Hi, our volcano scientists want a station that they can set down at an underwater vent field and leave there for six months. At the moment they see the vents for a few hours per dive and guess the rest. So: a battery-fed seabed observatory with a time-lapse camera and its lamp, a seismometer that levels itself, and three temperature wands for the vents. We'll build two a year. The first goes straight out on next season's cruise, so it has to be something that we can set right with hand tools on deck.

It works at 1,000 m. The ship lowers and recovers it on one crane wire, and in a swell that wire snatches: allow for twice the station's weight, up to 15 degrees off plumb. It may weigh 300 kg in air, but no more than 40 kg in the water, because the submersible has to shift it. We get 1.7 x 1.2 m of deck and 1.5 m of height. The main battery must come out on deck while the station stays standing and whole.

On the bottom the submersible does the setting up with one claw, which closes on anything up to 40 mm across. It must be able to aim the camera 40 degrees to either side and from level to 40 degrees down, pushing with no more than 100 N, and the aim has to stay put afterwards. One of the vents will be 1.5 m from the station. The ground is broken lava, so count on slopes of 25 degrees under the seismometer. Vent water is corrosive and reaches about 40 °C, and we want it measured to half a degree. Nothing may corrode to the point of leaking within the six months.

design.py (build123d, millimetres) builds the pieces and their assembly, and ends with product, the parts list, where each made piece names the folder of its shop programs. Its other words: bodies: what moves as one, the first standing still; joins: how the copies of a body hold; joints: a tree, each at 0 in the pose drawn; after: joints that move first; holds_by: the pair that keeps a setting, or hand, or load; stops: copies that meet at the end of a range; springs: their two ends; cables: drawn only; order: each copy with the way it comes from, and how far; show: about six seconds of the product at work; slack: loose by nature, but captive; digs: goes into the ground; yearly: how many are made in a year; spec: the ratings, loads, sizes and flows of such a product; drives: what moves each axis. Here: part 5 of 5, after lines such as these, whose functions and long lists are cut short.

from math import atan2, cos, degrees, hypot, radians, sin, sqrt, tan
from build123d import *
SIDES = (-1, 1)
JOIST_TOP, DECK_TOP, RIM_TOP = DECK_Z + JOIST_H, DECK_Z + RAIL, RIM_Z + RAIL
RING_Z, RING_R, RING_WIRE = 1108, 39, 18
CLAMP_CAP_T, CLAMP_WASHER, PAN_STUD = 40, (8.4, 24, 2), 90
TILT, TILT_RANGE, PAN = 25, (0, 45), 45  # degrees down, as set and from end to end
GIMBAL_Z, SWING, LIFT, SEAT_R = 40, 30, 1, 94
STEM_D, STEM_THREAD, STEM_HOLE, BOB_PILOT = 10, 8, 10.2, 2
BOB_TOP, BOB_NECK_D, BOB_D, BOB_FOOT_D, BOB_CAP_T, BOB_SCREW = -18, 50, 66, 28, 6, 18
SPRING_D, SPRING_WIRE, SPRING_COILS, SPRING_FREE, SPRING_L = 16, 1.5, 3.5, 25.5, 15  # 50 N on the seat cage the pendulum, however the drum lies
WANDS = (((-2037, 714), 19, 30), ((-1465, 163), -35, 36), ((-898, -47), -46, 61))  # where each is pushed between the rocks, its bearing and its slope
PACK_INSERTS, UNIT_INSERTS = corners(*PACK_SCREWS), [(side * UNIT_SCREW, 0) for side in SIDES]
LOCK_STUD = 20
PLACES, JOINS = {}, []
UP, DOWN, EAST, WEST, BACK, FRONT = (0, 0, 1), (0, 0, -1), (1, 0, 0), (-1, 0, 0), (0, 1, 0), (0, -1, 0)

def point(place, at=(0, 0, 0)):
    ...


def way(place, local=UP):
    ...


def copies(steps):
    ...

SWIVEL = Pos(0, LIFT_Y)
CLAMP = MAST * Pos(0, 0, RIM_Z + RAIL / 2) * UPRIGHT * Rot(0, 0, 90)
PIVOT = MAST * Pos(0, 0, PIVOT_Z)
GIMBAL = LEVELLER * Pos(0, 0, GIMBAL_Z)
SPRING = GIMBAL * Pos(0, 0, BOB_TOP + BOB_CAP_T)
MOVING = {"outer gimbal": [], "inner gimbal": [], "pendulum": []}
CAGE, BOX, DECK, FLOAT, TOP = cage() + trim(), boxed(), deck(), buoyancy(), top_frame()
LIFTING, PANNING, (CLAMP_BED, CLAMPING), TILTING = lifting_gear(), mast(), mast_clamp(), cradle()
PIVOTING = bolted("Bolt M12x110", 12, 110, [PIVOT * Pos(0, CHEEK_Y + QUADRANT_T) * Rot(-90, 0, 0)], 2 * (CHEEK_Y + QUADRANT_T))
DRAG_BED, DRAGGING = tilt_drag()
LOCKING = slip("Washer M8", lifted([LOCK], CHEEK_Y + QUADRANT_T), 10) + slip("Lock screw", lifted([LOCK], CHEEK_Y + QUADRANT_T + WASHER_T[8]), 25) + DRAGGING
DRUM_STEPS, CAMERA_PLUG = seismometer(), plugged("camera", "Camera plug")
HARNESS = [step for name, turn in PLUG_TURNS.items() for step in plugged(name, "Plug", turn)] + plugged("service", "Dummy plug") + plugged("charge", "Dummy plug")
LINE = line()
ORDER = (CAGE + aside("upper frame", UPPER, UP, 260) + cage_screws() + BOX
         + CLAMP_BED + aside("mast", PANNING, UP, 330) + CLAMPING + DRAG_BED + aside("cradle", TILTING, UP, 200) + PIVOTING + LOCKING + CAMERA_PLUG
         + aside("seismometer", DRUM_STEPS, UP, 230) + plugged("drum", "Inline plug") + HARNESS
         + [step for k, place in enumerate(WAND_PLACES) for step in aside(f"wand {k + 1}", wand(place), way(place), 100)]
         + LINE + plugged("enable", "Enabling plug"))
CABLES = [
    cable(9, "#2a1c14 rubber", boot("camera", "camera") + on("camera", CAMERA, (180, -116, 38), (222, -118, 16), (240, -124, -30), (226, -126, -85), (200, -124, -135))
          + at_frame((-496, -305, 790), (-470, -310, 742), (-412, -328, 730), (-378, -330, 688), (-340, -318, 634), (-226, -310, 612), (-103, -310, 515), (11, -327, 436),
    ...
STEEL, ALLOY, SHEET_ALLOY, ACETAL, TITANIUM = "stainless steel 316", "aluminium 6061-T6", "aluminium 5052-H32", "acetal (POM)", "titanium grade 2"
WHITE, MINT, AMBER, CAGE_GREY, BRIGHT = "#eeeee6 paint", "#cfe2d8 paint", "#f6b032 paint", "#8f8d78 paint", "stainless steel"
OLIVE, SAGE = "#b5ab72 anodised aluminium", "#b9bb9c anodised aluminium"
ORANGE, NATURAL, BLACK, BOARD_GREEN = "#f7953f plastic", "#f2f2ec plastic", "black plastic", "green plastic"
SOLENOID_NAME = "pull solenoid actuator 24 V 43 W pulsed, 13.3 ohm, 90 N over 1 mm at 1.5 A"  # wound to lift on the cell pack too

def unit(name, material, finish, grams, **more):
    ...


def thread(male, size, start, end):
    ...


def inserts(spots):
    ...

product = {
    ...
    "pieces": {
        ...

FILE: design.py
        "Battery": unit("pressure-compensated AGM lead-acid battery 12 V 40 Ah for oil bath, 600 bar: no valves, open cell risers, cells topped with oil", "ABS", "#30343a plastic", 13000),
        "Battery fuse": unit("in-line fuse 10 A 32 V, solid body, potted for oil", "PA6", BLACK, 20),
        "Trim weight": unit("hard lead ballast brick 200 x 100 x 50, two holes, coated", "lead", "#4a4c50 paint", 11100),
        "Cell pack": unit("primary lithium pack 21.6 V 52 Ah, 24 D cells, with fuse, diodes and thermal protection", "ABS", "#2858a8 plastic", 2900, threads=inserts(PACK_INSERTS)),
        "Imager": unit("CCD camera 12 V 4 W with 8 mm lens", "aluminium 6061-T6", BLACK, 650, threads=inserts(UNIT_INSERTS)),
        "Recorder": unit("time-lapse recorder 12 V 3 W", "aluminium 6061-T6", "#70747a paint", 450, threads=inserts(UNIT_INSERTS)),
        "Grommet": unit("cable grommet 6 x 12 for 3 mm sheet", "rubber EPDM", "black rubber", 1),
        "Desiccant": unit("silica gel bag 10 g", "fabric", "white fabric", 10),
        "Float button": unit("rubber buffer 16 x 4, self-adhesive", "rubber EPDM", "black rubber", 1),
        "Lamp": unit("subsea lamp 24 V 20 W, 300 bar, with moulded lead", "aluminium 6061-T6", OLIVE, 380),
        "Lock screw": unit("tommy screw M8 x 20, A4", STEEL, BRIGHT, 80, threads=[thread(True, 8, (0, 0, 0), (0, 0, -LOCK_STUD))]),
        "Pan screw": unit("tommy screw M8 x 90, A4", STEEL, BRIGHT, 105, threads=[thread(True, 8, (0, 0, 0), (0, 0, -PAN_STUD))]),
        "Solenoid": unit(SOLENOID_NAME, "mild steel S235", "zinc steel", 260),
        "Solenoid plunger": unit(SOLENOID_NAME, "mild steel S235", "zinc steel", 38, threads=[thread(True, STEM_THREAD, (0, 0, BOB_TOP + BOB_CAP_T), (0, 0, BOB_TOP - BOB_PILOT))]),
        "Vertical geophone": unit("geophone 4.5 Hz 375 ohm, vertical", "mild steel S235", "gold", 81),
        "Horizontal geophone": unit("geophone 4.5 Hz 375 ohm, horizontal", "mild steel S235", "gold", 81),
        "Thermistor": unit("sheathed thermistor probe 3 kohm, 0.2 K", STEEL, BRIGHT, 4),
        "Grip ring": unit("rubber grip ring 28 x 33 x 10", "rubber EPDM", "black rubber", 3),
        "Compass": unit("oil-filled compass capsule 60 mm", "acrylic", "#e06858 plastic", 110),
        "Lifting ring": unit("forged round ring 18 x 60, 316", STEEL, BRIGHT, 500),
        "Line ring": unit("rope ring 12 x 32, nylon", "PA6", NATURAL, 18),
    },
    "bodies": {"frame": [], "mast": copies(PANNING + DRAG_BED + LOCKING), "camera": copies(TILTING + PIVOTING + CAMERA_PLUG), "swivel": copies(LIFTING), "line": copies(LINE), **MOVING},
    "joins": JOINS,
    "joints": [
        {"name": "pan", "type": "hinge", "on": "frame", "moves": "mast", "at": point(CLAMP), "axis": UP, "range": [-PAN, PAN], "holds_by": ["Clamp cap-1", "Mast pole-1"]},
        {"name": "tilt", "type": "hinge", "on": "mast", "moves": "camera", "at": point(PIVOT), "axis": FRONT, "range": [end - TILT for end in TILT_RANGE], "holds_by": ["Lock boss-1", "Quadrant-1"]},
        {"name": "swivel", "type": "hinge", "on": "frame", "moves": "swivel", "at": point(SWIVEL, (0, 0, JOIST_TOP)), "axis": UP},
        # The float's pull keeps the terminal upright; it also rocks across the ring
        {"name": "shackle", "type": "hinge", "on": "swivel", "moves": "line", "at": point(SWIVEL, (0, 0, RING_Z)), "axis": BACK, "range": [-90, 90], "slack": True, "holds_by": "load"},
        # Roll and pitch: lifted, the pendulum's own weight swings it plumb; set down, the caging spring presses it on the seat, whose friction holds it
        {"name": "roll", "type": "hinge", "on": "frame", "moves": "outer gimbal", "at": point(GIMBAL), "axis": way(GIMBAL, EAST), "range": [-SWING, SWING], "after": {"lift": LIFT}, "holds_by": "load"},
        {"name": "pitch", "type": "hinge", "on": "outer gimbal", "moves": "inner gimbal", "at": point(GIMBAL), "axis": way(GIMBAL, BACK), "range": [-SWING, SWING], "after": {"lift": LIFT}, "holds_by": "load"},
        {"name": "lift", "type": "slide", "on": "inner gimbal", "moves": "pendulum", "at": point(GIMBAL), "axis": UP, "range": [0, LIFT]},
    ],
    "stops": [
        *[{"joint": "pan", "at": side * PAN, "between": ["Pan pin-1", "Mast step-1"]} for side in SIDES],
        *[{"joint": "tilt", "at": end - TILT, "between": ["Quadrant-1", "Lock screw-2"]} for end in TILT_RANGE],
        *[{"joint": "roll", "at": side * SWING, "between": [pin, "Outer gimbal-1"]} for side, pin in zip(SIDES, ("Stop pin-1", "Stop pin-2"))],
        *[{"joint": "pitch", "at": side * SWING, "between": ["Pendulum-1", "Outer gimbal-1"]} for side in SIDES],
        {"joint": "lift", "at": 0, "between": ["Pendulum-1", "Seat-1"]},
        {"joint": "lift", "at": LIFT, "between": ["Solenoid plunger-1", "Solenoid-1"]},
    ],
    "springs": [{"copy": "Caging spring-1", "from": ["pendulum", point(SPRING)], "to": ["inner gimbal", point(SPRING, (0, 0, SPRING_L))]}],
    "drives": [{"joint": "lift", "by": ["Solenoid-1", "Solenoid plunger-1"], "rated": 90, "peak": 90, "speed": 40}],  # a pulse rating: the coil is never left on
    # Supply rails
    #   24 V   two AGM blocks, 40 Ah, with a 10 A fuse between them; then a 5 A fuse, a diode and the enabling plug; the power cylinder's cell pack takes over at 21.6 V
    #   5 V    regulator on the power board, 0.5 A, over the link cable; the logger's own cell pack backs it
    #   3.3 V  regulator on the logger board, 0.1 A: processor, clock, converters and store; the drum's feed leaves it through a diode and 100 ohm
    #   12 V   regulator on the camera board, 0.6 A, only while the camera is switched on
    # Loads and sensors; the three outputs are switched in their plus, so that no pin is live between uses
    #   camera and recorder  7 W, power board Q2 and a 1 A fuse, over the dark cable across the float
    #   lamp                 20 W, power board Q3 and a 2 A fuse, over the cable along the deck rail
    #   lifting solenoid     1.8 A in pulses of a quarter swing, after each of which the seat brakes the pendulum; power board Q1 and a 2 A fuse, over the link and drum cables
    #   three geophones      preamp board, then the drum cable, pin for pin, and series resistors to the logger's 24-bit converter
    #   three thermistors    wand leads to dividers on the logger board
    #   stop                 pulling the enabling plug cuts camera, lamp and solenoid; the logger runs on from its own pack
    "cables": CABLES,
    # Anodes, their screws and the closure screws go into bare threads with conductive zinc paste and no locker; every tube and closure must then read under 1 ohm to its anode
    # The cylinders touch only their saddles and strap liners; with the cage on, each one's anodes must read over 1 megohm to the frame, dry
    "order": ORDER,  # other screws without a lock nut go in with thread locker, and with isolating paste where they enter aluminium; the battery box is filled with oil, which is not drawn
    "digs": [f"Wand tip-{k + 1}" for k in range(len(WANDS))],
    "show": [
        {"move": {"pan": 35, "tilt": -20, "swivel": 90, "shackle": 15}, "seconds": 1.3},
        {"move": {"pan": -30, "tilt": 15, "swivel": -60, "shackle": -12, "lift": LIFT}, "seconds": 1.7},
        {"move": {"roll": 24, "pitch": -20}, "seconds": 0.6},
        {"move": {"roll": -12, "pitch": 9}, "seconds": 0.6},
        {"move": {"pan": 0, "tilt": 0, "swivel": 0, "shackle": 0, "roll": 0, "pitch": 0}, "seconds": 1.2},
        {"move": {"lift": 0}, "seconds": 0.3},
        {"light": True, "seconds": 0.6},
    ],
    "spec": {"grams": 267000, "volts": 24, "loads": [{"on": "Lifting ring-1", "newtons": 5240, "way": UP}]},  # twice that weight, snatched from the sea
}
